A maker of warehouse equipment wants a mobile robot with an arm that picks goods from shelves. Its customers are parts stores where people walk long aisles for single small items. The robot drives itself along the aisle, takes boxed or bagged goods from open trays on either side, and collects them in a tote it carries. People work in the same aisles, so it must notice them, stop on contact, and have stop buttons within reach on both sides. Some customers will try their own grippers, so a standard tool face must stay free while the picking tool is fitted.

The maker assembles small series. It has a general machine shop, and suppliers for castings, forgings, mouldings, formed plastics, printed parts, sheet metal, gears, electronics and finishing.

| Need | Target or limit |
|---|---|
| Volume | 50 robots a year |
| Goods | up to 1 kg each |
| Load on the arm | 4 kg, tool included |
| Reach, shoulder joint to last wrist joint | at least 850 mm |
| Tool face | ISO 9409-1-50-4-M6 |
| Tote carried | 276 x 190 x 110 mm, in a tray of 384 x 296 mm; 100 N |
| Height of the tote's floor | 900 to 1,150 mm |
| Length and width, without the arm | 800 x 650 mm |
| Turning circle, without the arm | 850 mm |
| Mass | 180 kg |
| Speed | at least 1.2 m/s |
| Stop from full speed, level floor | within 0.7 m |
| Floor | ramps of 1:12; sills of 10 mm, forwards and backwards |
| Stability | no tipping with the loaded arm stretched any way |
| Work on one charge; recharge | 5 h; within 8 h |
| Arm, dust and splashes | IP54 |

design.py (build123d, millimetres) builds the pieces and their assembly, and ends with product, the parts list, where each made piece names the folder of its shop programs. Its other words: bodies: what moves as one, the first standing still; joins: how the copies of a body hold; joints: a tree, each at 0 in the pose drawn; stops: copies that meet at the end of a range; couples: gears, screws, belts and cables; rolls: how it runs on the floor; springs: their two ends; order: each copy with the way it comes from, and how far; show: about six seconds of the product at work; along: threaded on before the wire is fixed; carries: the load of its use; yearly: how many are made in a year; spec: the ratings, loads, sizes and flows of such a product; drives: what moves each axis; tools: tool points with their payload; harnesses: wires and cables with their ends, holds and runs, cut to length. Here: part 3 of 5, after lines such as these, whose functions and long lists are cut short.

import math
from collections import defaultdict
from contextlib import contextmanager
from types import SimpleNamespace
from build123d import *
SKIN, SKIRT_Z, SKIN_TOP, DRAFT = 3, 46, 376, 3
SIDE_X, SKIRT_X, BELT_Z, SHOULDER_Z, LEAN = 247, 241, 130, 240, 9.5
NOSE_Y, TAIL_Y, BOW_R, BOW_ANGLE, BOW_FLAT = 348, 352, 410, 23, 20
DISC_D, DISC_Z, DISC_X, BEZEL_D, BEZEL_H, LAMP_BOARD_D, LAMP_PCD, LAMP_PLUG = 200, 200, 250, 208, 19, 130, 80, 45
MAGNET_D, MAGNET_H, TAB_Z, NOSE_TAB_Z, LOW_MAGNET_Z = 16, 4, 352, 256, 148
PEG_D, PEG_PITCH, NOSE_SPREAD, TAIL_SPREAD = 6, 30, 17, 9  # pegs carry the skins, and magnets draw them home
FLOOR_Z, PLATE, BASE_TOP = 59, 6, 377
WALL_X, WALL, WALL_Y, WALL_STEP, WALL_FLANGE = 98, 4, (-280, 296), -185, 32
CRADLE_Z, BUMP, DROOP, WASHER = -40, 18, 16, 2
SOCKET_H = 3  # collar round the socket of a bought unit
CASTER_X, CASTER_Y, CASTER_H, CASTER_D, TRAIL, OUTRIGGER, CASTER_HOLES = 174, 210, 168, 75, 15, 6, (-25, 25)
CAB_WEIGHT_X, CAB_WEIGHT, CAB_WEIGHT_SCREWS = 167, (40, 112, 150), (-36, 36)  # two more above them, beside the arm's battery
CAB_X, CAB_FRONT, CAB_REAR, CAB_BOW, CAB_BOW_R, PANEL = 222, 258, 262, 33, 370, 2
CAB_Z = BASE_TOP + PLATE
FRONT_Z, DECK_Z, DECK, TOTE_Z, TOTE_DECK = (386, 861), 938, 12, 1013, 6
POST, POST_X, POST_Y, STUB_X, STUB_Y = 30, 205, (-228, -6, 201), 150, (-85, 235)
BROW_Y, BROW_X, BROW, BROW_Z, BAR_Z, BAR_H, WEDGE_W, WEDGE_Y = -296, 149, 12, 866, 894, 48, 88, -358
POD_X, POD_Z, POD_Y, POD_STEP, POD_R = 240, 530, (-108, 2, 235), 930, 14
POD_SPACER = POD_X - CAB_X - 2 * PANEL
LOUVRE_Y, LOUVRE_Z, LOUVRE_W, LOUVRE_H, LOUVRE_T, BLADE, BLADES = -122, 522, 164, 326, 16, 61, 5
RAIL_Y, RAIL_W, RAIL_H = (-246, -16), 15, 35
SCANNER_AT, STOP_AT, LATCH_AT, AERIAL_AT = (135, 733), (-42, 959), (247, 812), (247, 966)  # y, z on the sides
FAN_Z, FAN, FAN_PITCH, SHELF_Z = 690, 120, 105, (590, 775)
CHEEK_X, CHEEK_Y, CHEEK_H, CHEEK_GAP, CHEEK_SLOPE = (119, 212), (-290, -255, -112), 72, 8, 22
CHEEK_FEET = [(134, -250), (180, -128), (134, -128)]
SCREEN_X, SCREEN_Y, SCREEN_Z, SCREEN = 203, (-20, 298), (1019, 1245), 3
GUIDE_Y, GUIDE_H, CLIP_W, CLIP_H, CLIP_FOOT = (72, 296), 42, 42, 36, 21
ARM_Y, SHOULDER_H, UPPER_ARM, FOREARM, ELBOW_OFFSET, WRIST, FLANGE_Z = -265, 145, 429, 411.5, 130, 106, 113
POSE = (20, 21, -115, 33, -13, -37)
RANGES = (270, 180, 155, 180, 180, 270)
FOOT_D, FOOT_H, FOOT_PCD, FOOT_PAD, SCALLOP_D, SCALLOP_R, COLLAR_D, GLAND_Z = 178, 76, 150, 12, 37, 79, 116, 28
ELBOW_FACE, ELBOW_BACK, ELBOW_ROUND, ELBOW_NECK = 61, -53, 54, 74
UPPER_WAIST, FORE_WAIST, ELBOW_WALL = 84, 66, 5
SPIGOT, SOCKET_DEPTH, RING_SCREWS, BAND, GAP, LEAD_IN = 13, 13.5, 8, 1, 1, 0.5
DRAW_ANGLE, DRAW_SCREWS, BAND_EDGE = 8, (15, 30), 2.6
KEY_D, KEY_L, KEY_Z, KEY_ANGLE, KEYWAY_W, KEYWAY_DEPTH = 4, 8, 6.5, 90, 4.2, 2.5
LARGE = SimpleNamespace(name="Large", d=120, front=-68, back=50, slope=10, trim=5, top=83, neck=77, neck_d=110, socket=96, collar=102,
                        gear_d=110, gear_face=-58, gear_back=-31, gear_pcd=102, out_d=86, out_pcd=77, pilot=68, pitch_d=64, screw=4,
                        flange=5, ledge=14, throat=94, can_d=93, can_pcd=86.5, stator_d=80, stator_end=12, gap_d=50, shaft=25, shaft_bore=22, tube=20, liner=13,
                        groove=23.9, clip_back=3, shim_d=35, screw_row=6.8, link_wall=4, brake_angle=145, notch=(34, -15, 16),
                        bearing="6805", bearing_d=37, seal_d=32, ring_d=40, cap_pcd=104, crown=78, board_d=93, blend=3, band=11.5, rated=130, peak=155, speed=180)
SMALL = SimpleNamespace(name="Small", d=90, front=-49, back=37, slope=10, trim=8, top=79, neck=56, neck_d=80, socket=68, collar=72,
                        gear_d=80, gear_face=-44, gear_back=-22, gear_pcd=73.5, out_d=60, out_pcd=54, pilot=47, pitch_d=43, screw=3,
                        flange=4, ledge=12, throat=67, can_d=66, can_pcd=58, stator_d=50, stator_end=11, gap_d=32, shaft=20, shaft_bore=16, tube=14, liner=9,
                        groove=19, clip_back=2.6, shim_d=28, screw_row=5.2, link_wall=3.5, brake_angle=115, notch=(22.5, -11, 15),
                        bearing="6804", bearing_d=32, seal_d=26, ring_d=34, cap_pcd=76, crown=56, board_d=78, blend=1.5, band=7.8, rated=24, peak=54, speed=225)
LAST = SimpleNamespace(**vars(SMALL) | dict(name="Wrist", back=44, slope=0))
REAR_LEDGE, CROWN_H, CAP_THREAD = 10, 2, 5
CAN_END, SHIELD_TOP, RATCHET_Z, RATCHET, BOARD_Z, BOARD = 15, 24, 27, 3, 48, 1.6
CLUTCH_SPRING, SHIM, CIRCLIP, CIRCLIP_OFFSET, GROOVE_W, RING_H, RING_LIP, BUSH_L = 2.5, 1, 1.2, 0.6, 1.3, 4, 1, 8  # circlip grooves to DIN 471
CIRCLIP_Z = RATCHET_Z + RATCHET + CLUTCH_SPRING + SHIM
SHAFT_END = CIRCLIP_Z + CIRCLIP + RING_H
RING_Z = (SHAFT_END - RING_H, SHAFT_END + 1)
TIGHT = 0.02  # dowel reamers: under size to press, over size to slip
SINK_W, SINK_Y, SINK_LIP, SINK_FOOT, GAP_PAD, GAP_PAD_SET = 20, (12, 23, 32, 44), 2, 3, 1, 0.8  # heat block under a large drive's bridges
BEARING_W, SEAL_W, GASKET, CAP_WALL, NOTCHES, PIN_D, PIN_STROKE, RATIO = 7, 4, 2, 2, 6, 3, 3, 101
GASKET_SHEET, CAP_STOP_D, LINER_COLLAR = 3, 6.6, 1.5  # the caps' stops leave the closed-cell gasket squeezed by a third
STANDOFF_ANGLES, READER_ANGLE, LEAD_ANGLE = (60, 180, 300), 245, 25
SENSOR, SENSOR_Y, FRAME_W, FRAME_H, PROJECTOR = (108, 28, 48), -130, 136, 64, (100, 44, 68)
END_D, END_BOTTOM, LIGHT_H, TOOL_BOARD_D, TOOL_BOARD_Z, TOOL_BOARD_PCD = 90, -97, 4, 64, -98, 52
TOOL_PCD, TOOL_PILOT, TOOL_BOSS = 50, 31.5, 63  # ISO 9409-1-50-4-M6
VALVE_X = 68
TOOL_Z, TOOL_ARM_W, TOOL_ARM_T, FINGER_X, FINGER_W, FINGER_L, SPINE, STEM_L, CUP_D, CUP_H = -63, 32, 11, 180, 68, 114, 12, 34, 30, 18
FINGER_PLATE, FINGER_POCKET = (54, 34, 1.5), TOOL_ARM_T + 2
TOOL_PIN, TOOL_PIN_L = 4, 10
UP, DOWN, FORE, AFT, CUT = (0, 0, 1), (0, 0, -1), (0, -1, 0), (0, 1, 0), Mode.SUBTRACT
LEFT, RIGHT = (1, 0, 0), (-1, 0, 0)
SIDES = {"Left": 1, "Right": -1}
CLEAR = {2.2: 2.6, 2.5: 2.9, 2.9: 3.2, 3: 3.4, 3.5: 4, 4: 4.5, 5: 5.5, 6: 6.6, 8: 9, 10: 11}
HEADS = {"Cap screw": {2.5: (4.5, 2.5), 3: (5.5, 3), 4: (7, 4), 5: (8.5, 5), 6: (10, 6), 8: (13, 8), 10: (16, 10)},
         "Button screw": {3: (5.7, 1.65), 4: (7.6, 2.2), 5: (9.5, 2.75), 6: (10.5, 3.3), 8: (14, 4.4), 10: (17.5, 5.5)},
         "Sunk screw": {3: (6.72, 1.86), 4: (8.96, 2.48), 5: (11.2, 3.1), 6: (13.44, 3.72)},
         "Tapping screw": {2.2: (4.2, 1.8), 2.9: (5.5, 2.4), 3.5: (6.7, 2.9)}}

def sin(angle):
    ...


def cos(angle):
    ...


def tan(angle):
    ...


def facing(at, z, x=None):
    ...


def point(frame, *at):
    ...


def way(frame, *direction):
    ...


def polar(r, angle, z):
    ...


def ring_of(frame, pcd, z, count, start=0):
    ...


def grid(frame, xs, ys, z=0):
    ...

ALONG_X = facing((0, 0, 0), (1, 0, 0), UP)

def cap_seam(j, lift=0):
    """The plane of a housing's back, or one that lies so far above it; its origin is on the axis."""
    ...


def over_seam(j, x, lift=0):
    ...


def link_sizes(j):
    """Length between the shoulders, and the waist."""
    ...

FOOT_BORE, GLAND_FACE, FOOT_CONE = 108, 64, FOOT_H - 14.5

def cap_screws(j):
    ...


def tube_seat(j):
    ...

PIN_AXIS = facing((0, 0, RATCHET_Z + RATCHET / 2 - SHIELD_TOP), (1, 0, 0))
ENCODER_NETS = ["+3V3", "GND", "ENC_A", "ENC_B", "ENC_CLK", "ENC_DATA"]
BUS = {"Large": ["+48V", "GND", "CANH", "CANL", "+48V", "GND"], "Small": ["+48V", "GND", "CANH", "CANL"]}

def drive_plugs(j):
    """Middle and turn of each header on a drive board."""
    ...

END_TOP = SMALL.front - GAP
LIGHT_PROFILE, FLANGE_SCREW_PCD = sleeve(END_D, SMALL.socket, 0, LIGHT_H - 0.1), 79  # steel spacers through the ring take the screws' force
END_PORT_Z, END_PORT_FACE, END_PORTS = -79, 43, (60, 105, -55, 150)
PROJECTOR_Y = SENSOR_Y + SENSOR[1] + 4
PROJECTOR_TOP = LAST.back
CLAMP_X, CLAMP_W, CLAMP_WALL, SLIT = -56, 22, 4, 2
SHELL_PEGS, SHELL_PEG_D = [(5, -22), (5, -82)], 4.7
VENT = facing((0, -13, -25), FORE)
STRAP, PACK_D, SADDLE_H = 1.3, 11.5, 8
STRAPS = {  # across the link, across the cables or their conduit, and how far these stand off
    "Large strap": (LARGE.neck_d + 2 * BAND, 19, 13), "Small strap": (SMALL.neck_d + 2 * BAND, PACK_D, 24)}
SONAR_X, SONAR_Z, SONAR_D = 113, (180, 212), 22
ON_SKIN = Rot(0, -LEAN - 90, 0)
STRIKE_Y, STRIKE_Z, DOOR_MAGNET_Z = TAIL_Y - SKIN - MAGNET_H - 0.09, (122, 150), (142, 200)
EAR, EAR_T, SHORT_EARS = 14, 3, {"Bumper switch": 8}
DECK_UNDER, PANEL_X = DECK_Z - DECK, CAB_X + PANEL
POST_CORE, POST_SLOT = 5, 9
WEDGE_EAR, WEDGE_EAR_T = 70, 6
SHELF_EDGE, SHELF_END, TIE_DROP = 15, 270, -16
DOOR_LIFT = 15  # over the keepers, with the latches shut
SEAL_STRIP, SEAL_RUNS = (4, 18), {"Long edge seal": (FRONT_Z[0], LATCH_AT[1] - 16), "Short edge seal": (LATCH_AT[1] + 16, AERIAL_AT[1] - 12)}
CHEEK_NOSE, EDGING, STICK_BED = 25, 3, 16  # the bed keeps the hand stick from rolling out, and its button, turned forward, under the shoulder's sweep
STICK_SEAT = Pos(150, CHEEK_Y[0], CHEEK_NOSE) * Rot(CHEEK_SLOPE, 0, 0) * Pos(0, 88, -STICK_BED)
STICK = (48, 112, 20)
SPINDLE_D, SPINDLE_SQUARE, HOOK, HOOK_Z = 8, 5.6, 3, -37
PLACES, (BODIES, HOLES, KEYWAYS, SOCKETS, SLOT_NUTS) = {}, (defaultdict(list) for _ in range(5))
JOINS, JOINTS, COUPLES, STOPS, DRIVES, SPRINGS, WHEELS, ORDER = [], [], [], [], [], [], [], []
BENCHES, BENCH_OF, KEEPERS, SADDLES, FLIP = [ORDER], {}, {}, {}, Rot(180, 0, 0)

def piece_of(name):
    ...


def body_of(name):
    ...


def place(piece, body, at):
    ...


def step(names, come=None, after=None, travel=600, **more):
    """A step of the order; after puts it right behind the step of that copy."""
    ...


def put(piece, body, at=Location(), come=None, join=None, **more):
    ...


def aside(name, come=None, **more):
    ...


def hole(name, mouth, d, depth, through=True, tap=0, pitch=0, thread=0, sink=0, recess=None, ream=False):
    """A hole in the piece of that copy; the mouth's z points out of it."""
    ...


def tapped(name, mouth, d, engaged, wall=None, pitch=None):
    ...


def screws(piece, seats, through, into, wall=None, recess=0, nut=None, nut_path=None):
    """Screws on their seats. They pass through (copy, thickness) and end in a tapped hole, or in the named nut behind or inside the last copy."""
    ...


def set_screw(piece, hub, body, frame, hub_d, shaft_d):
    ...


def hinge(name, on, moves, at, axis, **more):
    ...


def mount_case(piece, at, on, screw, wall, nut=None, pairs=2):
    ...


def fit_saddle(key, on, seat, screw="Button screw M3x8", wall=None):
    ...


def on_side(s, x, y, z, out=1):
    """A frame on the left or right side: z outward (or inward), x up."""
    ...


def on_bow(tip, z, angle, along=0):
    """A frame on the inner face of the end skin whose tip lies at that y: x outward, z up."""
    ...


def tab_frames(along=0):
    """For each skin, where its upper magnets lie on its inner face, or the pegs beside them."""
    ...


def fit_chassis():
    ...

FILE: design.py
def fit_skins():
    tabs = {id(frame): f"Skin tab-{k + 1}" for k, frame in enumerate(f for frames in TABS.values() for f in frames)}

    def magnet(skin, at, strike):
        JOINS.append([put("Magnet", "base", at, way(at, *UP), (skin, "glue")), strike, "magnet"])

    def peg(skin, at):
        put("Skin peg", "base", at, way(at, *UP), (skin, "glue"), travel=30)

    def hang(skin, key):
        for frame in TABS[key]:
            magnet(skin, frame * ON_SKIN, tabs[id(frame)])
        for frame in (tab_frames(PEG_PITCH / 2)[key][0], tab_frames(-PEG_PITCH / 2)[key][-1]):
            peg(skin, frame * ON_SKIN)

    with aside("nose", FORE):
        nose = put("Nose", "base", Rot(0, 0, 180))
        hang(nose, "Nose")
        for tab in ("Nose tab-1", "Nose tab-2"):
            magnet(nose, PLACES[tab] * ON_SKIN, tab)
    with aside("rear skin", AFT):
        hang(put("Rear skin", "base"), "Rear skin")
    strike = put("Door strike", "base", come=AFT)
    for side, s in SIDES.items():
        screws("Button screw M4x6", [on_side(s, WALL_X + PANEL, WALL_Y[1] - 14, z) for z in STRIKE_Z], [(strike, PANEL)], f"{side} wall-1", WALL)
    with aside("battery door", AFT):
        door = put("Battery door", "base")
        for at in [(s * SONAR_X, TAIL_Y - 8, z) for s in (1, -1) for z in SONAR_Z]:
            hole(door, facing(at, AFT), SONAR_D, 18)
        for z in DOOR_MAGNET_Z:
            magnet(door, facing((0, STRIKE_Y + MAGNET_H, z), FORE), strike)
        for x in (PEG_PITCH / 2, -PEG_PITCH / 2):
            peg(door, on_bow(TAIL_Y, DOOR_MAGNET_Z[0], 0, x) * Rot(0, -90, 0))
            hole(strike, facing((x, STRIKE_Y, DOOR_MAGNET_Z[0]), AFT), PEG_D + 1, PANEL)
    for side, s in SIDES.items():
        out, disc = (s, 0, 0), facing((s * (DISC_X - BEZEL_H), 0, DISC_Z), (s, 0, 0), FORE)
        with aside(f"{side.lower()} skin", out):
            skin = put(f"{side} skin", "base")
            hang(skin, f"{side} skin")
            for k, y in enumerate((-CASTER_Y, CASTER_Y)):
                magnet(skin, on_side(s, SIDE_X - SKIN, y, LOW_MAGNET_Z, -1), f"Outrigger-{k + 2 - s}")
            bezel = put("Light bezel", "base", disc, (-s, 0, 0), (skin, "glue"))
            board = put("Light board", "base", disc * Rot(0, 0, 90 + 90 * s) * Pos(0, 0, 7), out)
            screws("Tapping screw 2.2x6.5", ring_of(PLACES[board], LAMP_PCD, BOARD, 4, 45), [(board, BOARD)], bezel)
            put("Light disc", "base", disc * Pos(0, 0, BEZEL_H - SKIN), out, (bezel, "glue"))
        with aside(f"{side.lower()} hatch", out):
            x, _, z = point(TABS[f"{side} hatch"][0] * Rot(0, -LEAN, 0), SKIN / 2, 0, 0)
            hang(put("Hatch", "base", facing((x, 0, z), (cos(LEAN), 0, s * sin(LEAN)), AFT)), f"{side} hatch")


def post_at(s, row):
    return f"Post-{row + (1 if s > 0 else 4)}"


def fit_cabinet():
    with aside("frame", UP):
        floor = put("Cabinet floor", "base", Pos(0, 0, BASE_TOP))
        for s in (1, -1):
            weight = put("Cabinet weight", "base", Pos(s * CAB_WEIGHT_X, CASTER_Y, CAB_Z + CAB_WEIGHT[2] / 2), UP)
            screws("Sunk screw M6x20", [seat * FLIP for seat in grid(Pos(s * CAB_WEIGHT_X, CASTER_Y), (0,), CAB_WEIGHT_SCREWS, BASE_TOP)], [(floor, PLATE)], weight)
            for row, y in enumerate(POST_Y):
                post = put("Post", "base", Pos(s * (POST_X + PANEL * (row == 1)), y, CAB_Z), UP)
                screws("Sunk screw M6x20", [PLACES[post] * Pos(0, 0, -PLATE) * FLIP], [(floor, PLATE)], post)
            washer = put("Washer M6", "base", on_side(s, POST_X - POST / 2, POST_Y[2], LATCH_AT[1], -1), (-s, 0, 0), travel=30)
            KEEPERS[s], = screws("Cap screw M6x16", [PLACES[washer] * Pos(0, 0, WASHER)], [(None, WASHER)], post, nut="Slot nut")
            hole(post, PLACES[washer] * Pos(0, 0, -POST_SLOT), 6.2, POST - 2 * POST_SLOT)  # takes the keeper's tip, and so sets its height
    for side, s in SIDES.items():
        screws("Sunk screw M6x20", grid(Location(), (s * (WALL_X + 20),), (-120, 60, 235), CAB_Z), [(floor, PLATE), ("Top plate-1", PLATE)], f"{side} wall-1", WALL, nut="Clinch nut")
    mount_case("Arm battery", Pos(0, 215, CAB_Z), floor, "Button screw M5x8", PLATE)
    for piece, x, y in (("Converter", 140, -130), ("Safety controller", 15, -160), ("Contactor", -68, -150), ("Contactor", -68, -50), ("Inrush limiter", 15, -45),
                        ("Arm charger", -158, 79), ("Brake chopper", 162, 79)):
        mount_case(piece, Pos(x, y, CAB_Z), floor, "Button screw M4x8", PLATE, pairs=1)
    pump = put("Vacuum pump", "base", Pos(-135, -130, CAB_Z), UP)
    screws("Button screw M4x8", grid(PLACES[pump], (-28, 28), (-82, 82), EAR_T), [(pump, EAR_T)], floor, PLATE)
    with aside("deck", UP):
        deck = put("Deck", "base", Pos(0, 0, DECK_UNDER))
        fit_saddle("deck", deck, facing((30, -66, DECK_Z), UP, FORE))
        brow = put("Brow plate", "base", Pos(0, BROW_Y, DECK_UNDER), DOWN)
        screws("Sunk screw M6x25", grid(Location(), (-80, -25, 25, 80), (BROW_Y + BROW / 2,), DECK_Z), [(deck, DECK)], brow)
        wedge = put("Wedge", "base", PLACES[brow], FORE)
        screws("Button screw M8x16", [facing((s * 57, BROW_Y - WEDGE_EAR_T, BAR_Z), FORE) for s in (1, -1)], [(wedge, WEDGE_EAR_T)], brow, BROW)
        screws("Sunk screw M6x25", grid(Location(), (-22, 22), (BROW_Y - 30,), DECK_Z), [(deck, DECK)], wedge)
        for s in (1, -1):
            bar = put("Corner bar", "base", Pos(0, 0, BAR_Z) * Rot(0, 90 - 90 * s, 0), AFT)
            screws("Button screw M8x25", [facing((s * 128, BROW_Y, BAR_Z), FORE)], [(brow, BROW)], bar, 20)
        stubs = []
        for at in grid(Location(), (STUB_X, -STUB_X), STUB_Y, DECK_Z):
            stubs.append(put("Short post", "base", at, UP))
            screws("Cap screw M6x25", [at * Pos(0, 0, -DECK) * FLIP], [(deck, DECK)], stubs[-1])
    for k in range(6):
        screws("Sunk screw M6x25", [PLACES[f"Post-{k + 1}"] * Pos(0, 0, DECK_Z - CAB_Z)], [(deck, DECK)], f"Post-{k + 1}")
    for side, s in SIDES.items():
        with aside(f"{side.lower()} cheek", UP):
            cheek = put(f"{side} cheek", "base", Pos(0, 0, DECK_Z))
            put("Cheek skirt", "base", Pos(0, 0, DECK_Z + CHEEK_GAP / 2) * Rot(0, 90 - 90 * s, 0), DOWN, (cheek, "glue"))
            put("Cheek edging", "base", Pos(s * (CHEEK_X[0] - EDGING / 2), 0, DECK_Z), (-s, 0, 0), (cheek, "glue"))
        screws("Tapping screw 3.5x22", [Pos(s * x, y, DECK_UNDER) * FLIP for x, y in CHEEK_FEET], [(deck, DECK)], cheek)
    for z, units in zip(SHELF_Z, ([("Arm controller", 0, 148, 2)], [("Vision computer", -70, 155, 2), ("Network switch", 105, 105, 1)])):
        with aside(f"{units[0][0].lower()} shelf", AFT):
            shelf = put("Shelf", "base", Pos(0, 0, z))
            for piece, x, y, pairs in units:
                mount_case(piece, Pos(x, y, z), shelf, "Button screw M4x8", PANEL, "Clinch nut", pairs)
        for s in (1, -1):
            for row in (0, 2):
                screws("Button screw M6x10", [on_side(s, POST_X - POST / 2 - PANEL, POST_Y[row], z - 18, -1)], [(shelf, PANEL)], post_at(s, row), nut="Slot nut")


def fit_latch(name, s, panel):
    at, inward = on_side(s, CAB_X, *LATCH_AT) * Rot(0, 0, 90 - 90 * s), (-s, 0, 0)
    latch, handle = place("Latch", "base", at), place("Latch handle", name, at)
    step([latch, handle], (s, 0, 0))
    hole(panel, at, SPINDLE_D + 1, PANEL)
    screws("Button screw M4x8", [seat * FLIP for seat in grid(at, (-10, 10), (0,), -PANEL)], [(panel, PANEL)], latch)
    hook = put("Latch hook", name, at * Pos(0, 0, HOOK_Z) * Rot(0, 90 - 90 * s, 0), inward, travel=20)
    screws("Button screw M4x8", [at * Pos(0, 0, HOOK_Z - HOOK / 2) * FLIP], [(None, 0.2)], handle)
    hinge(name, "base", name, point(at, 0, 0, 10), (-1, 0, 0), range=[0, 90])
    STOPS.extend([{"joint": name, "at": 0, "between": [hook, KEEPERS[s]]}, {"joint": name, "at": 90, "between": [handle, latch]}])


def fit_panels():
    for side, s in SIDES.items():
        out, inward = (s, 0, 0), (-s, 0, 0)
        with aside(f"{side.lower()} side panel", out):
            panel = put("Side panel", "base", Pos(s * (CAB_X + PANEL / 2), 0, 0))
            packing = put("Washer M6", "base", on_side(s, CAB_X - WASHER, POST_Y[2], 896), inward, (panel, "glue"))
            at = facing((s * PANEL_X, *SCANNER_AT), out, AFT)
            for piece, screw, pcd, count in (("Side laser", "Button screw M4x8", 56, 2), ("Laser guard", "Tapping screw 2.9x9.5", 90, 4)):
                screws(screw, [seat * FLIP for seat in ring_of(at, pcd, -PANEL, count)], [(panel, PANEL)], put(piece, "base", at, out))
            spacers = []
            for z in (705, 760):
                spacers.append(put("Pod spacer", "base", on_side(s, PANEL_X, 55, z), out))
                screws("Button screw M4x8", [PLACES[spacers[-1]] * Pos(0, 0, -PANEL) * FLIP], [(panel, PANEL)], spacers[-1], POD_SPACER)
        screws("Button screw M6x10", [on_side(s, PANEL_X, POST_Y[1], z) for z in (397, 443)], [(panel, PANEL)], post_at(s, 1), nut="Slot nut")
        screws("Button screw M6x12", [PLACES[packing] * Pos(0, 0, WASHER + PANEL)], [(panel, PANEL), (None, WASHER)], post_at(s, 2), nut="Slot nut")
        with aside(f"{side.lower()} pod", out):
            pod, at = put(f"{side} pod", "base"), on_side(s, POD_X, *STOP_AT)
            step([place("Stop collar", "base", at), place("Stop head", "base", at * Pos(0, 0, 10))], out)
            put("Stop contacts", "base", at * Pos(0, 0, -PANEL) * FLIP, inward)
        for spacer in spacers:
            screws("Button screw M4x8", [PLACES[spacer] * Pos(0, 0, POD_SPACER + PANEL)], [(pod, PANEL)], spacer, POD_SPACER)
    with aside("rear panel", path=[[0, 0, DOOR_LIFT], [0, 300, 0]]):  # the service door: two latches hook on their keepers, and four screws hold its foot
        rear = put("Rear panel", "base")
        aerial = put("Aerial", "base", on_side(1, CAB_X, *AERIAL_AT), (1, 0, 0))
        hole(rear, PLACES[aerial], 6.4, PANEL)
        put("Aerial nut", "base", PLACES[aerial] * Pos(0, 0, -PANEL) * FLIP, (-1, 0, 0), travel=20)
        for side, s in SIDES.items():
            fit_latch(f"{side.lower()} latch", s, rear)
            for piece, (z, _) in SEAL_RUNS.items():
                put(piece, "base", Pos(s * (CAB_X + SEAL_STRIP[0] / 2), LATCH_AT[0], z), (s, 0, 0), (rear, "glue"))
    top = put("Tote deck", "base", Pos(0, 0, TOTE_Z - TOTE_DECK), AFT)
    hole(top, PLACES[put("Keypad", "base", Pos(0, SCREEN_Y[1] + 17, TOTE_Z), UP, (top, "glue"))], 14, TOTE_DECK)
    for k in range(4):
        screws("Sunk screw M6x20", [PLACES[f"Short post-{k + 1}"] * Pos(0, 0, TOTE_Z - DECK_Z)], [(top, TOTE_DECK)], f"Short post-{k + 1}")
    for k, s in enumerate(SIDES.values(), 1):
        screws("Button screw M6x12", [on_side(s, PANEL_X, POST_Y[2], z) for z in (397, 443)], [(f"Side panel-{k}", PANEL), (rear, PANEL)], post_at(s, 2), nut="Slot nut")
    front = put("Front panel", "base", Rot(0, 0, 180), FORE)
    for side, s in SIDES.items():
        out, inward = (s, 0, 0), (-s, 0, 0)
        rail = put("Rail", "base", Pos(s * (CAB_X + RAIL_W / 2), 0, CAB_Z + RAIL_H / 2), out)
        put("Rail plug", "base", PLACES[rail] * Pos(0, RAIL_Y[0], 0), FORE, (rail, "press"))
        screws("Button screw M6x25", [on_side(s, CAB_X + RAIL_W, POST_Y[0], CAB_Z + RAIL_H / 2)], [(rail, RAIL_W), (front, PANEL)], post_at(s, 0), nut="Slot nut")
        screws("Sunk screw M4x12", [PLACES[rail] * Pos(0, RAIL_Y[1] - 12, -RAIL_H / 2 - PLATE) * FLIP], [("Cabinet floor-1", PLATE)], rail, 2, nut="Clinch nut")
        with aside(f"{side.lower()} vent panel", out):
            vent = put("Vent panel", "base", Pos(s * (CAB_X + PANEL / 2), 0, 0))
            fan = put("Fan", "base", on_side(s, CAB_X, LOUVRE_Y, FAN_Z, -1), inward)
            corners = (FAN_PITCH / 2, -FAN_PITCH / 2)
            screws("Button screw M4x8", [seat * FLIP for seat in grid(PLACES[fan], corners, corners, -PANEL)], [(vent, PANEL)], fan)
            louvre = put("Louvre", "base", on_side(s, PANEL_X, LOUVRE_Y, LOUVRE_Z), out)
            edges = (LOUVRE_W / 2 - 8, 8 - LOUVRE_W / 2)
            screws("Tapping screw 2.9x9.5", [seat * FLIP for seat in grid(PLACES[louvre], (30, LOUVRE_H - 45), edges, -PANEL)], [(vent, PANEL)], louvre)
        screws("Button screw M6x12", [on_side(s, PANEL_X, POST_Y[0], z) for z in (600, 721, 896)], [(vent, PANEL), (front, PANEL)], post_at(s, 0), nut="Slot nut")


def fit_tote():
    top, middle = "Tote deck-1", sum(SCREEN_Y) / 2

    def screen(piece, at, angles, under):
        held = []
        for kind, frame, xs in angles:
            held.append(put(kind, "base", frame, UP))
            screws("Button screw M4x8", grid(frame, xs, (12,), 2), [(held[-1], 2), *under], top, TOTE_DECK)
        name = put(piece, "base", at, UP)
        for angle, (_, frame, xs) in zip(held, angles):
            screws("Button screw M4x10", [frame * facing((x, 2, 23), AFT) for x in xs], [(angle, 2)], name, SCREEN, nut="Nut")

    for side, s in SIDES.items():
        guide, clip = (Pos(s * SCREEN_X, y, TOTE_Z + PANEL) * Rot(0, 0, -90 * s) for y in (sum(GUIDE_Y) / 2, SCREEN_Y[0] + CLIP_W / 2))
        screen("Side screen", Pos(s * (SCREEN_X - SCREEN / 2), middle, SCREEN_Z[0]) * Rot(0, 0, 90), [("Tote guide", guide, (-40, 40)), ("Screen clip", clip, (0,))], [(f"{side} pod-1", PANEL)])
    for piece, y, s, x in (("Rear screen", SCREEN_Y[1], 1, 60), ("Front screen", SCREEN_Y[0], -1, 178)):
        screen(piece, Pos(0, y - s * SCREEN / 2, SCREEN_Z[0]), [("Screen clip", Pos(side * x, y, TOTE_Z) * Rot(0, 0, 90 - 90 * s), (0,)) for side in (1, -1)], [])
        JOINS.extend([f"{piece}-1", f"Side screen-{k}", "glue"] for k in (1, 2))  # cemented into a box, so that a push doesn't bend the clips
    tray = put("Tray", "base", Pos(0, middle, TOTE_Z), UP, (top, "rests"))
    put("Tote", "base", Pos(-45, middle, TOTE_Z + 2.5), UP, (tray, "rests"))
    seat = Pos(0, 0, DECK_Z) * STICK_SEAT
    knob = seat * Pos(0, -30, STICK[2])
    step([place("Hand stick", "base", seat), place("Stick collar", "base", knob), place("Stick button", "base", knob * Pos(0, 0, 9))], way(seat, *UP), travel=60)
    JOINS.append(["Hand stick-1", "Left cheek-1", "rests"])


def neck_of(frame, j):
    return frame * ALONG_X * Pos(0, 0, j.neck)

def arm_frames():
    """Frames of the six housings and of their outputs, and the elbow's."""
    def output(frame, j):
        return neck_of(frame, j) * Pos(0, 0, GAP - j.front)

    q, column = POSE, Pos(0, ARM_Y, DECK_Z + SHOULDER_H)
    m1 = column * Rot(0, 0, q[0] - 90)
    m2 = output(m1, LARGE) * Rot(0, 0, -q[1])
    m3, o3 = (m2 * Pos(UPPER_ARM, 0, 0) * Rot(0, 0, angle) for angle in (180, -q[2]))
    elbow = o3 * Pos(0, 0, -ELBOW_OFFSET)
    m4, wrist = elbow * Pos(FOREARM, 0, 0) * Rot(0, 180, 0), elbow * Pos(FOREARM, 0, WRIST) * Rot(0, 0, -q[3])
    m5, m6 = wrist * facing((0, 0, 0), (-1, 0, 0), DOWN), wrist * Rot(q[4], 0, 0) * facing((WRIST, 0, 0), FORE, (-1, 0, 0))
    return [m1, m2, m3, m4, m5, m6], [column, output(m1, LARGE), o3, output(m5, SMALL), output(m6, SMALL), m6 * Rot(0, 0, 180 - q[5])], elbow


HOUSINGS, OUTPUTS, ELBOW = arm_frames()
LINKS, SIZES = ["base", "shoulder", "upper arm", "forearm", "wrist 1", "wrist 2", "hand"], [LARGE] * 3 + [SMALL] * 3
MODULES, TABS, FOOT, HAND = [], tab_frames(), Pos(0, ARM_Y, DECK_Z), OUTPUTS[5]
FINGER = HAND * Pos(FINGER_X, 0, TOOL_Z)
CUP = FINGER * Pos(0, 0, 4 - FINGER_L - STEM_L)


def fit_module(k):
    """One joint on the bench. The first two carry their housing on the link that they move."""
    j, at, out_at, name = SIZES[k], HOUSINGS[k], OUTPUTS[k], f"J{k + 1}"
    case, driven = (LINKS[k + 1], LINKS[k]) if k < 2 else (LINKS[k], LINKS[k + 1])
    rotor, front, rear, size = f"{name} rotor", way(at, *DOWN), way(at, *UP), j.name

    def bearing(z):
        rings = [place(f"{j.bearing} outer ring", case, at * Pos(0, 0, z)), place(f"{j.bearing} inner ring", rotor, at * Pos(0, 0, z))]
        step(rings, rear)
        return rings

    housing = put({"J1": "Shoulder housing", "J6": "Wrist housing"}.get(name, f"{size} housing"), case, at)
    with aside(f"{name} motor", front):
        can = put(f"{size} motor can", case, at)
        outer, inner = bearing(j.gear_back + 5)
        stator = put(f"{size} stator", case, at, rear, (can, "glue"))
        with aside(rotor, rear):
            shaft = put(f"{size} rotor shaft", rotor, at)
            put(f"{size} tube bush", rotor, at * Pos(0, 0, SHAFT_END - BUSH_L), rear, (shaft, "press"))  # catches the cable tube's far end if a knock bends it
            magnets = put(f"{size} rotor", rotor, at * Pos(0, 0, j.gear_back + 14), rear, (shaft, "glue"))
        rear_outer, rear_inner = bearing(CAN_END)
        JOINS.extend([[outer, can, "press"], [inner, shaft, "press"], [rear_inner, shaft, "press"]])
        put(f"{size} bearing spring", case, at * Pos(0, 0, CAN_END + BEARING_W), rear)
        shield = put(f"{size} end shield", case, at, rear, (rear_outer, "glue"))
        hole(shield, at * Pos(polar(j.stator_d / 2 - 4.5, LEAD_ANGLE, SHIELD_TOP)), 6, SHIELD_TOP - CAN_END + 2)
        feet = ring_of(at, j.can_pcd, SHIELD_TOP, 3, STANDOFF_ANGLES[0])
        standoffs = [place("Standoff", case, foot) for foot in feet]
        step(standoffs, rear)
        for foot in feet:
            hole(shield, foot, 3.2, SHIELD_TOP - CAN_END)
            tapped(can, foot * Pos(0, 0, CAN_END - SHIELD_TOP), 3, 5)
        put(f"{size} clutch ring", rotor, at, rear, (shaft, "glue"))
        # Two dry faces under 450 N (wrist: 125), friction 0.17: the caught ratchet slips at 220 N m (50) at the joint, over the load and under the gear's shock limit
        ratchet = put(f"{size} ratchet", f"{name} ratchet", at * Pos(0, 0, RATCHET_Z), rear)
        spring = put(f"{size} clutch spring", rotor, at * Pos(0, 0, RATCHET_Z + RATCHET), rear)
        put(f"{size} clutch washer", rotor, at * Pos(0, 0, CIRCLIP_Z - SHIM), rear)
        put(f"{size} circlip", rotor, at * Pos(0, 0, CIRCLIP_Z), rear, (shaft, "snap"))
        put(f"{size} motor encoder ring", rotor, at * Pos(0, 0, RING_Z[0]), rear, (shaft, "glue"))
        brake, reader = (at * Rot(0, 0, angle) * Pos(j.ring_d / 2 + gap, 0, SHIELD_TOP) for angle, gap in ((j.brake_angle, 2), (READER_ANGLE, 0.8)))
        solenoid, pin = place("Brake solenoid", case, brake), place("Brake pin", f"{name} brake pin", brake)
        step([solenoid, pin], rear)
        head = put("Encoder head", case, reader, rear)
        for unit in (solenoid, head):
            screws("Cap screw M2.5x6", grid(PLACES[unit], (3.5,), (-8.5, 8.5), 2), [(unit, 2)], shield)
        put(f"{size} shaft seal", case, at * Pos(0, 0, j.gear_back + SEAL_W) * FLIP, front, (can, "press"))  # its lip faces the gear's grease
        cam = put(f"{size} wave generator", rotor, at, front, (shaft, "glue"))
        set_screw("Set screw M4x5", cam, rotor, at * Pos(0, 0, j.gear_face + 15.5), j.shaft + 10, j.shaft)
    flexspline, spline = place(f"{size} flexspline", case, at), place(f"{size} circular spline", driven, out_at)
    step([flexspline, spline], front)
    long, short, grip = ("M4x35", "M4x20", 12) if j is LARGE else ("M3x30", "M3x16", 10)
    screws(f"Cap screw {long}", [seat * FLIP for seat in ring_of(at, j.gear_pcd, j.gear_face + 3, RING_SCREWS, 22.5)],
           [(flexspline, j.gear_back - j.gear_face - 3), (can, j.flange)], housing)
    put(f"{size} output seal", case, at * Pos(0, 0, j.front), front, (housing, "press"))
    with aside(f"{name} output", front):
        flange = put(f"{size} output flange", driven, out_at)
        liner = put(f"{size} cable liner", driven, out_at * Pos(0, 0, tube_seat(j)), rear, (flange, "glue"))
        tube = put(f"{size} cable tube", driven, PLACES[liner] * Pos(0, 0, LINER_COLLAR), rear, (flange, "glue"))
        JOINS.append([tube, flange, "press"])
    screws(f"Cap screw {short}", [seat * FLIP for seat in ring_of(out_at, j.out_pcd, j.gear_face - grip, RING_SCREWS)], [(flange, grip)], spline,
           recess=j.gear_face - grip - j.front + GAP + SPIGOT)
    ring = put(f"{size} output encoder ring", driven, out_at * Pos(0, 0, RING_Z[1]), rear, (tube, "press"))
    for mouth in ring_of(PLACES[ring], (j.ring_d + j.tube) / 2, RING_H + RING_LIP, 2):  # for the puller that frees flange and tube
        tapped(ring, mouth, 3, RING_H, RING_H + RING_LIP)
    if j is LARGE:
        sink = put("Heat block", case, at * facing((0, 0, SHIELD_TOP), LEFT, AFT), rear)
        screws("Cap screw M3x8", grid(at, (-SINK_W / 4, SINK_W / 4), (SINK_Y[3] - 5,), SHIELD_TOP + SINK_FOOT), [(sink, SINK_FOOT)], shield)
        put("Gap pad", case, at * Pos(0, 0, BOARD_Z - GAP_PAD_SET), rear, (sink, "glue"))
    board = put(f"{size} drive board", case, at * Pos(0, 0, BOARD_Z), rear)
    collar = put(f"{size} cable collar", case, PLACES[board], rear, (board, "glue"))
    for standoff in standoffs:
        screws("Cap screw M3x6", [PLACES[standoff] * Pos(0, 0, BOARD_Z + BOARD - SHIELD_TOP)], [(board, BOARD)], standoff)
    axis = rear if k in (0, 3) else front
    # The bare arm's ranges. The controller also keeps it off the cabinet and hand stick, and the wrist sensor off J4 (J5 past 150)
    hinge(name, LINKS[k], LINKS[k + 1], at.position, axis, range=[-RANGES[k] - POSE[k], RANGES[k] - POSE[k]])
    hinge(rotor, case, rotor, at.position, axis)
    hinge(f"{name} slip clutch", rotor, f"{name} ratchet", point(at, 0, 0, RATCHET_Z + RATCHET / 2), axis, holds_by=[spring, ratchet])
    JOINTS.append({"name": f"{name} brake", "type": "slide", "on": case, "moves": f"{name} brake pin", "at": point(brake * PIN_AXIS, 0, 0, 3),
                   "axis": way(brake, -1, 0, 0), "range": [0, PIN_STROKE], "holds_by": [solenoid, pin]})
    STOPS.extend({"joint": f"{name} brake", "at": end, "between": [pin, solenoid]} for end in (0, PIN_STROKE))
    COUPLES.append({"follows": rotor, "drive": name, "ratio": -RATIO if k < 2 else RATIO, "between": [cam, spline], "unit": True})
    DRIVES.append({"joint": name, "by": [stator, magnets], "rated": j.rated, "peak": j.peak, "speed": j.speed, "brake": True})
    MODULES.append(SimpleNamespace(j=j, at=at, body=case, housing=housing, flange=flange, liner=liner, collar=collar, board=board, stator=stator, solenoid=solenoid, head=head))


def couple_up(body, socket, spigot, face, j, d, band=None):
    """A spigot in its socket: a dowel in a keyway clocks it, leaning screws draw it home and clamp it, and a band hides them."""
    screw = {LARGE.neck_d: "M4x16", COLLAR_D: "M4x20", SMALL.neck_d: "M3x12", END_D: "M3x16"}[d]
    wall = (d - j.socket) / 2
    key = face * Rot(0, 0, KEY_ANGLE) * Pos(j.socket / 2, 0, -KEY_Z) * ALONG_X
    hole(socket, key * Pos(0, 0, wall), KEY_D - TIGHT / 2, wall, ream=True)
    put("Key dowel", body, key * Pos(0, 0, 0.3 - KEYWAY_DEPTH), way(key, *UP), (socket, "press"), after=socket, travel=wall + 10)
    keyway, keyways = PLACES[spigot].inverse() * key * Pos(KEY_Z, 0, -KEYWAY_DEPTH), KEYWAYS[piece_of(spigot)]
    if all((other.position - keyway.position).length > 0.1 for other in keyways):
        keyways.append(keyway)
    grip = round((wall - HEADS["Sunk screw"][j.screw][0] / 2 * sin(DRAW_ANGLE)) / cos(DRAW_ANGLE), 2)
    seats = [at * Rot(0, DRAW_ANGLE, 0) * ALONG_X * Pos(0, 0, grip) for start in DRAW_SCREWS for at in ring_of(face, j.socket, -j.screw_row, RING_SCREWS, start)]
    screws(f"Sunk screw {screw}", seats, [(socket, grip)], spigot, None if "flange" in spigot else 9.2)
    return band and put(band, body, face * Pos(0, 0, -BAND_EDGE - j.band), join=(socket, "press"), in_place="opened")


def fit_arm():
    with aside("foot", UP):
        foot = put("Foot", "base", FOOT)
        mouth = FOOT * facing((0, GLAND_FACE, GLAND_Z), AFT)
        tapped(foot, mouth, 16, 8, GLAND_FACE - FOOT_BORE / 2 + 1, 1.5)
        put("Gland", "base", mouth, AFT)
        for at in ring_of(FOOT, FOOT_PCD, 0, 2):
            hole(foot, at * FLIP, 6 - TIGHT, 9, False, ream=True)
            hole("Deck-1", at, 6.05, DECK, ream=True)
            put("Dowel", "base", at * Pos(0, 0, -8), DOWN, (foot, "press"))
    screws("Cap screw M10x50", ring_of(FOOT, FOOT_PCD + 4, FOOT_PAD, 4, 45), [(foot, FOOT_PAD)], "Deck-1", DECK, nut="Nut", nut_path=[[0, 0, -80], [0, -200, 0]])
    necks = [neck_of(frame, j) for frame, j in zip(HOUSINGS, SIZES)]

    def module(k, come):
        with aside(f"J{k + 1} module", come):
            fit_module(k)
        return MODULES[k]

    with aside("shoulder", UP):
        m1, m2 = module(0, None), module(1, way(necks[0], *UP))
        couple_up("shoulder", m1.housing, m2.flange, necks[0], LARGE, LARGE.neck_d, "Shoulder band")
    couple_up("base", foot, m1.flange, FOOT * Pos(0, 0, FOOT_H), LARGE, COLLAR_D, "Collar band")
    upper = put("Upper arm", "upper arm", necks[1], way(necks[1], *UP))
    couple_up("upper arm", m2.housing, upper, necks[1], LARGE, LARGE.neck_d, "Large band")
    m3 = module(2, way(necks[1], *UP))
    couple_up("upper arm", m3.housing, upper, necks[2], LARGE, LARGE.neck_d, "Large band")
    with aside("forearm", way(ELBOW, *DOWN)):
        elbow, mouth = put("Elbow", "forearm", ELBOW), ELBOW * ALONG_X * Pos(0, 0, ELBOW_NECK)
        fore = put("Forearm", "forearm", mouth, way(mouth, *UP))
        couple_up("forearm", elbow, fore, mouth, SMALL, SMALL.neck_d, "Small band")
    couple_up("forearm", elbow, m3.flange, ELBOW * Pos(0, 0, ELBOW_FACE), LARGE, COLLAR_D, "Collar band")
    spigot = fore
    for k in (3, 4, 5):
        m = module(k, way(necks[k], *DOWN))
        couple_up(LINKS[k], m.housing, spigot, necks[k], SMALL, SMALL.neck_d, "Small band")
        spigot = m.flange
    couple_up("hand", put("End module", "hand", HAND, way(HAND, *DOWN)), spigot, HAND * Pos(0, 0, END_TOP), SMALL, END_D)


def fit_tool():
    up, down, end = way(HAND, *UP), way(HAND, *DOWN), "End module-1"
    with aside("tool", down):
        arm = put("Tool arm", "hand", HAND * Pos(0, 0, TOOL_Z))
        valve = put("Vacuum valve", "hand", HAND * Pos(VALVE_X, 0, TOOL_Z), down)
        screws("Cap screw M3x16", grid(PLACES[valve], (-6, 6), (0,), TOOL_ARM_T), [(arm, TOOL_ARM_T)], valve)
        tapped(valve, PLACES[valve] * VENT, 5, 4)
        put("Vent filter", "hand", PLACES[valve] * VENT, way(HAND, *FORE))
        cap, spine = put("Finger cap", "hand", FINGER, up), put("Finger spine", "hand", FINGER, down)
        plate = put("Finger plate", "hand", FINGER * Pos(0, 0, FINGER_POCKET), up)
        screws("Button screw M4x25", grid(PLACES[plate], (-16, 16), (0,), FINGER_PLATE[2]), [(plate, FINGER_PLATE[2]), (cap, FINGER_POCKET - TOOL_ARM_T), (arm, TOOL_ARM_T)], spine)
        for at in (FINGER, FINGER * Rot(0, 0, 180)):
            put("Finger shell", "hand", at, way(at, *AFT), (spine, "glue"))
            for x, z in SHELL_PEGS:
                hole(spine, at * facing((x, SPINE / 2, z), AFT), SHELL_PEG_D + 0.3, SPINE)
        stem = CUP * Pos(0, 0, STEM_L)
        tapped(spine, stem * FLIP, 6, 10)
        put("Cup holder", "hand", stem, down)
        put("Suction cup", "hand", CUP, down)
    seam = PLACES[arm] * Rot(0, 0, 45) * Pos(END_D / 2, 0, TOOL_ARM_T / 2) * ALONG_X  # a dowel keeps the clamp from turning and sliding
    hole(arm, seam * Pos(0, 0, CLAMP_WALL), TOOL_PIN + TIGHT, CLAMP_WALL, ream=True)
    hole(end, seam, TOOL_PIN - TIGHT, TOOL_PIN_L - CLAMP_WALL + 1, False, ream=True)
    put("Small drive pin", "hand", seam * Pos(0, 0, CLAMP_WALL - TOOL_PIN_L), way(seam, *UP), (end, "press"), travel=20)
    jaw = (CLAMP_W - SLIT) / 2
    screws("Cap screw M4x20", [PLACES[arm] * facing((CLAMP_X, -CLAMP_W / 2, TOOL_ARM_T / 2), FORE)], [(arm, jaw), (None, SLIT)], arm, jaw)
    JOINS.append([arm, end, "clamp"])
    for piece, angle in zip(("Wrist button", "Wrist button", "Tool socket", "Blanking plug"), END_PORTS):
        mouth = HAND * Rot(0, 0, angle) * Pos(END_PORT_FACE, 0, END_PORT_Z) * ALONG_X
        hole(end, mouth, 7, END_PORT_FACE - SMALL.socket / 2, tap=8, pitch=1, recess=(14, END_D / 2 - END_PORT_FACE))
        put(piece, "hand", mouth, way(mouth, *UP))
    with aside("tool flange", down):
        flange = put("Tool flange", "hand", HAND)
        feet = ring_of(HAND, TOOL_BOARD_PCD, END_BOTTOM - LIGHT_H, 2, 110)
        step([place("Board spacer", "hand", foot) for foot in feet], up)
        board = put("Tool board", "hand", HAND * Pos(0, 0, TOOL_BOARD_Z), up)
        screws("Cap screw M3x10", ring_of(HAND, TOOL_BOARD_PCD, TOOL_BOARD_Z + BOARD, 2, 110), [(board, BOARD), (None, TOOL_BOARD_Z - END_BOTTOM + LIGHT_H)], flange)
        back = HAND * Pos(0, 0, END_BOTTOM - LIGHT_H)
        ring = put("Light ring", "hand", back, up, (flange, "glue"))
        for at in ring_of(back, FLANGE_SCREW_PCD, 0, 4):
            hole(ring, at * FLIP, 6.2, LIGHT_H)
            put("Flange spacer", "hand", at, up)
        for at in ring_of(back, FLANGE_SCREW_PCD, 0, 2, 30):
            hole(flange, at, 3 - TIGHT, 5, False, ream=True)
            hole(ring, at * FLIP, CLEAR[3], LIGHT_H)
            hole(end, at * Pos(0, 0, LIGHT_H) * FLIP, 3 + TIGHT, 6, False, ream=True)
            put("Flange dowel", "hand", at * Pos(0, 0, -4), up, (flange, "press"))
    screws("Cap screw M3x16", [seat * FLIP for seat in ring_of(HAND, FLANGE_SCREW_PCD, 6 - FLANGE_Z, 4)], [(flange, FLANGE_Z - 6 + END_BOTTOM - LIGHT_H), (None, LIGHT_H)], end, recess=4)
    for at in ring_of(HAND, TOOL_PCD, -FLANGE_Z, 4, 45):
        tapped(flange, at * FLIP, 6, 5)
    hole(flange, HAND * Pos(TOOL_PCD / 2, 0, -FLANGE_Z) * FLIP, 6, 7, False, ream=True)


def fit_caps():
    for m, j in zip(MODULES, [*SIZES[:-1], LAST]):
        rear = way(m.at, *UP)
        trim = "Sensor plate" if j is LAST else f"{j.name} trim ring"  # on flange sealant
        for piece, lift, height, passes in ((trim, 0, j.trim, CLEAR[3]), (f"{j.name} gasket", j.trim, GASKET_SHEET, CAP_STOP_D + 0.4)):
            ring = put(piece, m.body, m.at * cap_seam(j, lift + height / 2) * Pos(0, 0, -height / 2), rear, travel=50)
            for x, y, _ in cap_screws(j):
                middle = m.at * Pos(x, y, over_seam(j, x, lift + height / 2)) * Rot(0, -j.slope, 0)
                hole(ring, middle * Pos(0, 0, height / 2), round(passes + height * tan(j.slope), 1), height)
        cap = put(f"{j.name} cap", m.body, m.at, rear, travel=50)
        for x, y, _ in cap_screws(j):
            face, stop = over_seam(j, x), over_seam(j, x, j.trim)
            length = 25 if j.top - face < 30 else 30
            seat = face + length - CAP_THREAD
            screws(f"Cap screw M3x{length}", [m.at * Pos(x, y, seat)], [(cap, seat - stop), (None, stop - face)], m.housing, recess=j.top - CROWN_H - seat)
    fit_saddle("shoulder", MODULES[0].housing, HOUSINGS[0] * facing((0, LARGE.d / 2, 0), AFT, LEFT), wall=(LARGE.d - LARGE.gear_d) / 2)
    fit_saddle("forearm", "Forearm-1", ELBOW * facing((ELBOW_NECK + link_sizes(SMALL)[0] / 2, 0, -FORE_WAIST / 2), DOWN, LEFT), wall=SMALL.link_wall)
    fit_saddle("wrist", MODULES[5].housing, HOUSINGS[5] * Rot(0, 0, 15) * facing((-SMALL.d / 2, 0, 10), RIGHT, FORE), wall=(SMALL.d - SMALL.gear_d) / 2)
    at, body = HOUSINGS[5] * Pos(0, SENSOR_Y, 0), LINKS[5]
    ahead = way(at, *FORE)
    with aside("wrist sensor", ahead):
        frame = put("Sensor frame", body, at)
        fit_saddle("sensor", frame, at * facing((-PROJECTOR[0] / 2 - 11, 38, 40), RIGHT, UP), "Tapping screw 2.9x9.5")
        head = place("Sensor head", body, at)
        step([head, place("Sensor window", body, at)], ahead)
        screws("Sunk screw M3x12", [at * facing((x, SENSOR[1] + 4, 18), AFT) for x in (-40, 40)], [(frame, 4)], head)
        processor = put("Sensor processor", body, HOUSINGS[5] * Pos(0, PROJECTOR_Y, PROJECTOR_TOP), way(at, *AFT))
        screws("Button screw M4x16", [at * facing((s * (PROJECTOR[0] / 2 + 11), SENSOR[1] + 20, z), (s, 0, 0)) for s in (1, -1) for z in (-13, 33)], [(frame, 11)], processor)
        screws("Button screw M3x8", [PLACES[processor] * facing((s * x, 0, -6), FORE) for s in (1, -1) for x in (14, 34, 42)], [], processor)
    screws("Button screw M4x12", grid(PLACES[processor], (-22, 22), (28,), SMALL.trim), [("Sensor plate-1", SMALL.trim)], processor)


for stage in (fit_chassis, fit_cabinet, fit_arm, fit_tool, fit_caps, fit_panels, fit_skins, fit_tote):
    stage()
for post, nuts in SLOT_NUTS.items():
    step(nuts, UP, post)


# Rails
#   24 V base: base battery (72 Ah, 50 A fuse) -> core, 40 A, switched by the keypad; the dock feeds 25 A through the charge collector and the core.
#   48 V arm: arm battery (20 Ah, 30 A fuse) -> controller, which gives 12 A, and 27 A for half a second -> slow 12 A fuse -> two contactors in series
#     -> inrush limiter (5 A into the boards' 770 uF) -> J1 to J3, on two AWG18 wires and two contacts a pole (18 A) -> slow 6.3 A fuse on J3's board
#     -> wrist, on AWG20 (8.8 A), and tool, on AWG22 (6.6 A), with contacts of 10 A. The brake chopper stays on the arm's side of the limiter.
#     The controller is on only while the safety controller holds 24 V on its remote input, by "arm safety", so the keypad switches the arm too.
#     The arm charger (150 W) fills that battery through 6 mm2, like its main lead. It takes 7.6 A at most from a 10 A outlet of the core, on two contacts a pole.
#     The core switches that outlet so that both batteries empty together.
#   24 V cabinet: the core's other 10 A outlet -> converter (200 W) -> vision computer, switch, safety controller, pump,
#     wrist sensor and fans (the left blows in, the right out), each behind a 4 A fuse.
#   Both batteries together last 6 hours at 430 W, and fill in 7 on the dock with the cabinet on. Each reports its charge by a data cable.
#   Step-down converters make 12 V and 3.3 V on each drive board, and 24 V and 3.3 V on the tool board.
# Loads and inputs
#   Wheel motors, with brakes, encoders and Hall sensors: the core's amplifiers, by "wheel motor" and "wheel encoder".
#   Lasers, sonars, bumper switches, speakers, light discs, aerial: the core's ports, each by the cable of its name.
#   Joint motors, brake solenoids, encoder heads: the drive board of that joint, by their own leads.
#   Drive boards and tool board: 48 V and CAN from board to board, "bus 1" to "bus 7". In each hollow shaft its fine-stranded wires lie loose
#     between two clamps, which keep the twist from the plugs: 1700 degrees a metre in J1 and 2300 in J6, where they bear 2020 and 2990.
#   Valve with its vacuum switch, wrist buttons: the tool board. Wrist sensor and vacuum: the dress pack, outside the arm.
#   Pump: runs only while the arm controller calls for vacuum, by "pump control".
#   Stop buttons and hand stick: two channels into the safety controller. It has arm and base brake under power, and 0.5 s later drops
#     both contactors and the core's drives (stop category 1). Each contactor has its own output and cable, and its mirror contact must have closed
#     before a reset. Without current the valve joins the cup to the pump, so the goods stay on; with current it shuts the pump off and vents the cup.
HARNESSES = []
LENGTHS = {  # free length of each stretch
    **{f"J{k} {what}": [large if k <= 3 else small] for k in range(1, 7) for what, large, small in (("motor", 85, 80), ("brake", 75, 50), ("encoder", 60, 55))},
    "bus 1": [385, 195, 155, 42, 245], "bus 2": [115, 42, 145], "bus 3": [385, 95], "bus 4": [405, 90, 42, 145], "bus 5": [100, 36, 125], "bus 6": [100, 36, 125], "bus 7": [90, 36, 125],
    "wrist button 1": [70], "wrist button 2": [70], "tool socket 1": [70], "base battery": [110], "base battery data": [150], "charger": [290], "main laser": [95], "low laser": [225, 190],
    **{f"{side} {what}": lengths for side in ("left", "right") for what, lengths in (
        ("bumper", [325, 80, 80]), ("speaker", [205]), ("wheel motor", [180]), ("wheel encoder", [170]), ("sonar", [175]), ("light disc", [245]), ("side laser", [495]))},
    "arm battery": [290], "arm battery data": [280], "charger supply": [270], "arm charger": [160], "converter": [395], "keypad": [235, 195, 340, 130],
    "contactor": [295], "contactor link": [120], "limiter": [180], "brake chopper": [205], "contactor 1 coil": [95], "contactor 2 coil": [180],
    "safety supply": [150], "arm safety": [240], "base safety": [305], "computer supply": [180, 360], "switch supply": [180, 275],
    "computer network": [255], "controller network": [220], "base network": [570], "aerial": [265, 305, 350], "hand stick": [210, 195, 400],
    "left fan": [225], "left stop button": [395, 165, 220], "right fan": [480], "right stop button": [415, 165, 220], "pump": [440], "pump control": [290],
    "dress pack": [290, 465, 150, 405, 325, 100, 205, 560, 380, 405, 150, 730, 40, 56, 115, 205], "cup hose": [170], "valve": [160]}
PLUGS = {"SB50": (35.5, 16), "XT60": (15.5, 8.2), "XT90": (21, 10), "RJ45": (13.5, 13), "SMA": (8, 0), "M12 8": (15, 0), "M8 4": (11, 0),  # across, and high unless round
         **{f"Micro-Fit 2x{k}": (max(6.9, 3 * k + 0.9), 6.9) for k in (1, 2, 3, 4, 5)}, **{f"Mini-Fit 2x{k}": (4.2 * k + 1.2, 9.6) for k in (1, 2, 3)}}
BATTERY_NETS = ("CANH", "CANL", "THERMISTOR", "GND")


def end_on(name, by, mouth, **more):
    return {"on": name, "by": by, "at": point(mouth, 0, 0, 0), "out": way(mouth, *UP), "row": way(mouth, *LEFT), **more}


def port(name, by, at, out, **more):
    """A socket in the face of a bought unit, given in the unit's own coordinates, and the end that plugs into it."""
    mouth, sockets = facing(at, out, AFT if out[0] else LEFT) * Pos(0, 0, SOCKET_H), SOCKETS[piece_of(name)]
    if all((other.position - mouth.position).length > 0.1 for other, _ in sockets):
        sockets.append((mouth, PLUGS[by]))
    return end_on(name, by, PLACES[name] * mouth, keyed="label", **more)


def lead(name, at, out, by="lead", **more):
    return end_on(name, by, PLACES[name] * facing(at, out), **more)


def header(board, number, **more):
    return {"board": board, "ref": f"J{number}", **more}


def tie(name, at, along, frame=Location()):
    return {"tie": name, "at": point(frame, *at), "along": way(frame, *along)}


def shelf_tie(shelf, x, d=5):
    return tie(f"Shelf-{shelf}", (x, SHELF_EDGE - 0.2 - d / 2, SHELF_Z[shelf - 1] + TIE_DROP), UP)


def mounted(name, at, out, along, d, frame=Location()):
    """A tie on a mount that is stuck to that copy."""
    seat = frame * facing(at, out, along)
    return tie(put("Tie mount", body_of(name), seat, way(seat, *UP), (name, "glue"), after=name, travel=10), (0, 0, 4.7 + d / 2), LEFT, seat)


def saddle_tie(key, d=PACK_D):
    return tie(SADDLES[key], (0, 0, SADDLE_H + 0.2 + d / 2), LEFT, PLACES[SADDLES[key]])


def strap(piece, name, link, angle, sense):
    """A strap round the middle of that band; the link's x runs through it."""
    (d, _, lift), width = STRAPS[piece], {"Large band": LARGE.band, "Small band": SMALL.band}[piece_of(name)]
    at = link * facing((point(link.inverse() * PLACES[name], 0, 0, width / 2)[0], 0, 0), LEFT, (0, cos(angle), sin(angle)))
    return {"by": put(piece, body_of(name), at, join=(name, "clamp"), after="Small band-4", in_place="tied"), "at": point(at, d / 2 + lift, 0, 0), "along": way(at, 0, 0, sense)}


def in_link(name, m):
    """A tie in the mouth of that link, where it enters the joint's neck."""
    return mounted(name, (m.j.neck - 3, 0, math.sqrt((m.j.socket / 2 - 9) ** 2 - 5 ** 2)), DOWN, RIGHT, 5 if m.j is LARGE else 3.4, m.at)


def led(frame, *points):
    return [point(frame, *p) for p in points]


def harness(name, ends, runs, after, holds=(), covers=(), **content):
    """A run names its ends and shared holds, and has its own holds and its points in turn; the free lengths come from the list. The covers go on the first runs."""
    holds, lengths, laid = dict(holds), iter(LENGTHS.get(name, ())), []
    for run in runs:
        via = []
        for k, item in enumerate(run):
            if isinstance(item, dict):
                holds[f"hold {len(holds) + 1}"] = item
                item = f"hold {len(holds)}"
            via += [list(item)] if not isinstance(item, str) else [item, next(lengths, 0)] if k < len(run) - 1 else [item]
        laid.append({"via": via, **({"cover": covers[len(laid)]} if len(laid) < len(covers) else {})})
    HARNESSES.append({"name": name, "after": after, "ends": ends, "holds": holds, "runs": laid, **content})


def wires(name, a, route, b, after, cores, cover=None):
    harness(name, {"a": a, "b": b}, [["a", *route, "b"]], after, covers=[cover] if cover else [], wires=[[net, f"a.{k}", f"b.{k}", *rest] for k, (net, *rest) in enumerate(cores, 1)])


def cable(name, a, route, b, after, kind, d, amps=0.1, nets=()):
    colours = ("brown", "blue", "black", "white", "grey", "pink", "green", "yellow", "violet")
    cores = {"cores": [[net, str(k + 1), str(k + 1), colours[k], amps[k] if isinstance(amps, tuple) else amps] for k, net in enumerate(nets)]} if nets else {"amps": amps} if amps else {}
    harness(name, {"a": a, "b": b}, [["a", *route, "b"]], after, cables=[{"kind": kind, "d": d, "from": "a", "to": "b", **cores}])


def pair(plus, size, amps, minus="GND"):
    return [(plus, f"{size} red", amps), (minus, f"{size} black", amps)]


def wire_joints():
    for k, m in enumerate(MODULES, 1):
        j, plugs, r = m.j, drive_plugs(m.j), m.j.board_d / 2
        top, hole_r, notch = BOARD_Z + (25 if j is LARGE else 19), j.stator_d / 2 - 4.5, r - 8
        wires(f"J{k} motor", lead(m.stator, polar(hole_r, LEAD_ANGLE, j.stator_end), UP, pitch=1.2),
              led(m.at, polar(hole_r, LEAD_ANGLE, SHIELD_TOP + 2), (notch - 1, 11, BOARD_Z - 4), (notch, 11, BOARD_Z + 10), (notch - 8, 13, top)), header(m.board, 3, fitted_in_place=True), m.board,
              [(net, f"AWG{18 if j is LARGE else 22} PTFE {colour}", 9.5 if j is LARGE else 2.3) for net, colour in zip("UVW", ("brown", "black", "grey"))])
        wires(f"J{k} brake", lead(m.solenoid, (9, 0, 9), UP), led(m.at, *[(-16, notch - 3, BOARD_Z - 8)] * (j is LARGE), (-2, notch, BOARD_Z - 3), (-1, notch, BOARD_Z + 10), (-6, notch, BOARD_Z + 16)), header(m.board, 4), m.board,
              pair("+12V", "AWG26 PTFE", 0.13, "BRAKE"))
        wires(f"J{k} encoder", lead(m.head, (7, 0, 8), LEFT, pitch=0.8), led(m.at, (-7, 1 - notch, BOARD_Z - 9), (0, -notch, BOARD_Z), (0, -notch - 2, BOARD_Z + 10), (0, 3 - notch, BOARD_Z + 17)),
              header(m.board, 5), m.board, [(net, f"AWG28 PTFE {colour}", 0.05) for net, colour in zip(ENCODER_NETS, ("red", "black", "white", "grey", "yellow", "green"))])


def bus_wires(j, amps, size, kind):
    share = amps / BUS[j.name].count("GND")
    kinds = {"+48V": (f"{size} {kind} red", share), "GND": (f"{size} {kind} black", share), "CANH": (f"AWG22 {kind} yellow", 0.05), "CANL": (f"AWG22 {kind} green", 0.05)}
    return [(net, *kinds[net]) for net in BUS[j.name]]
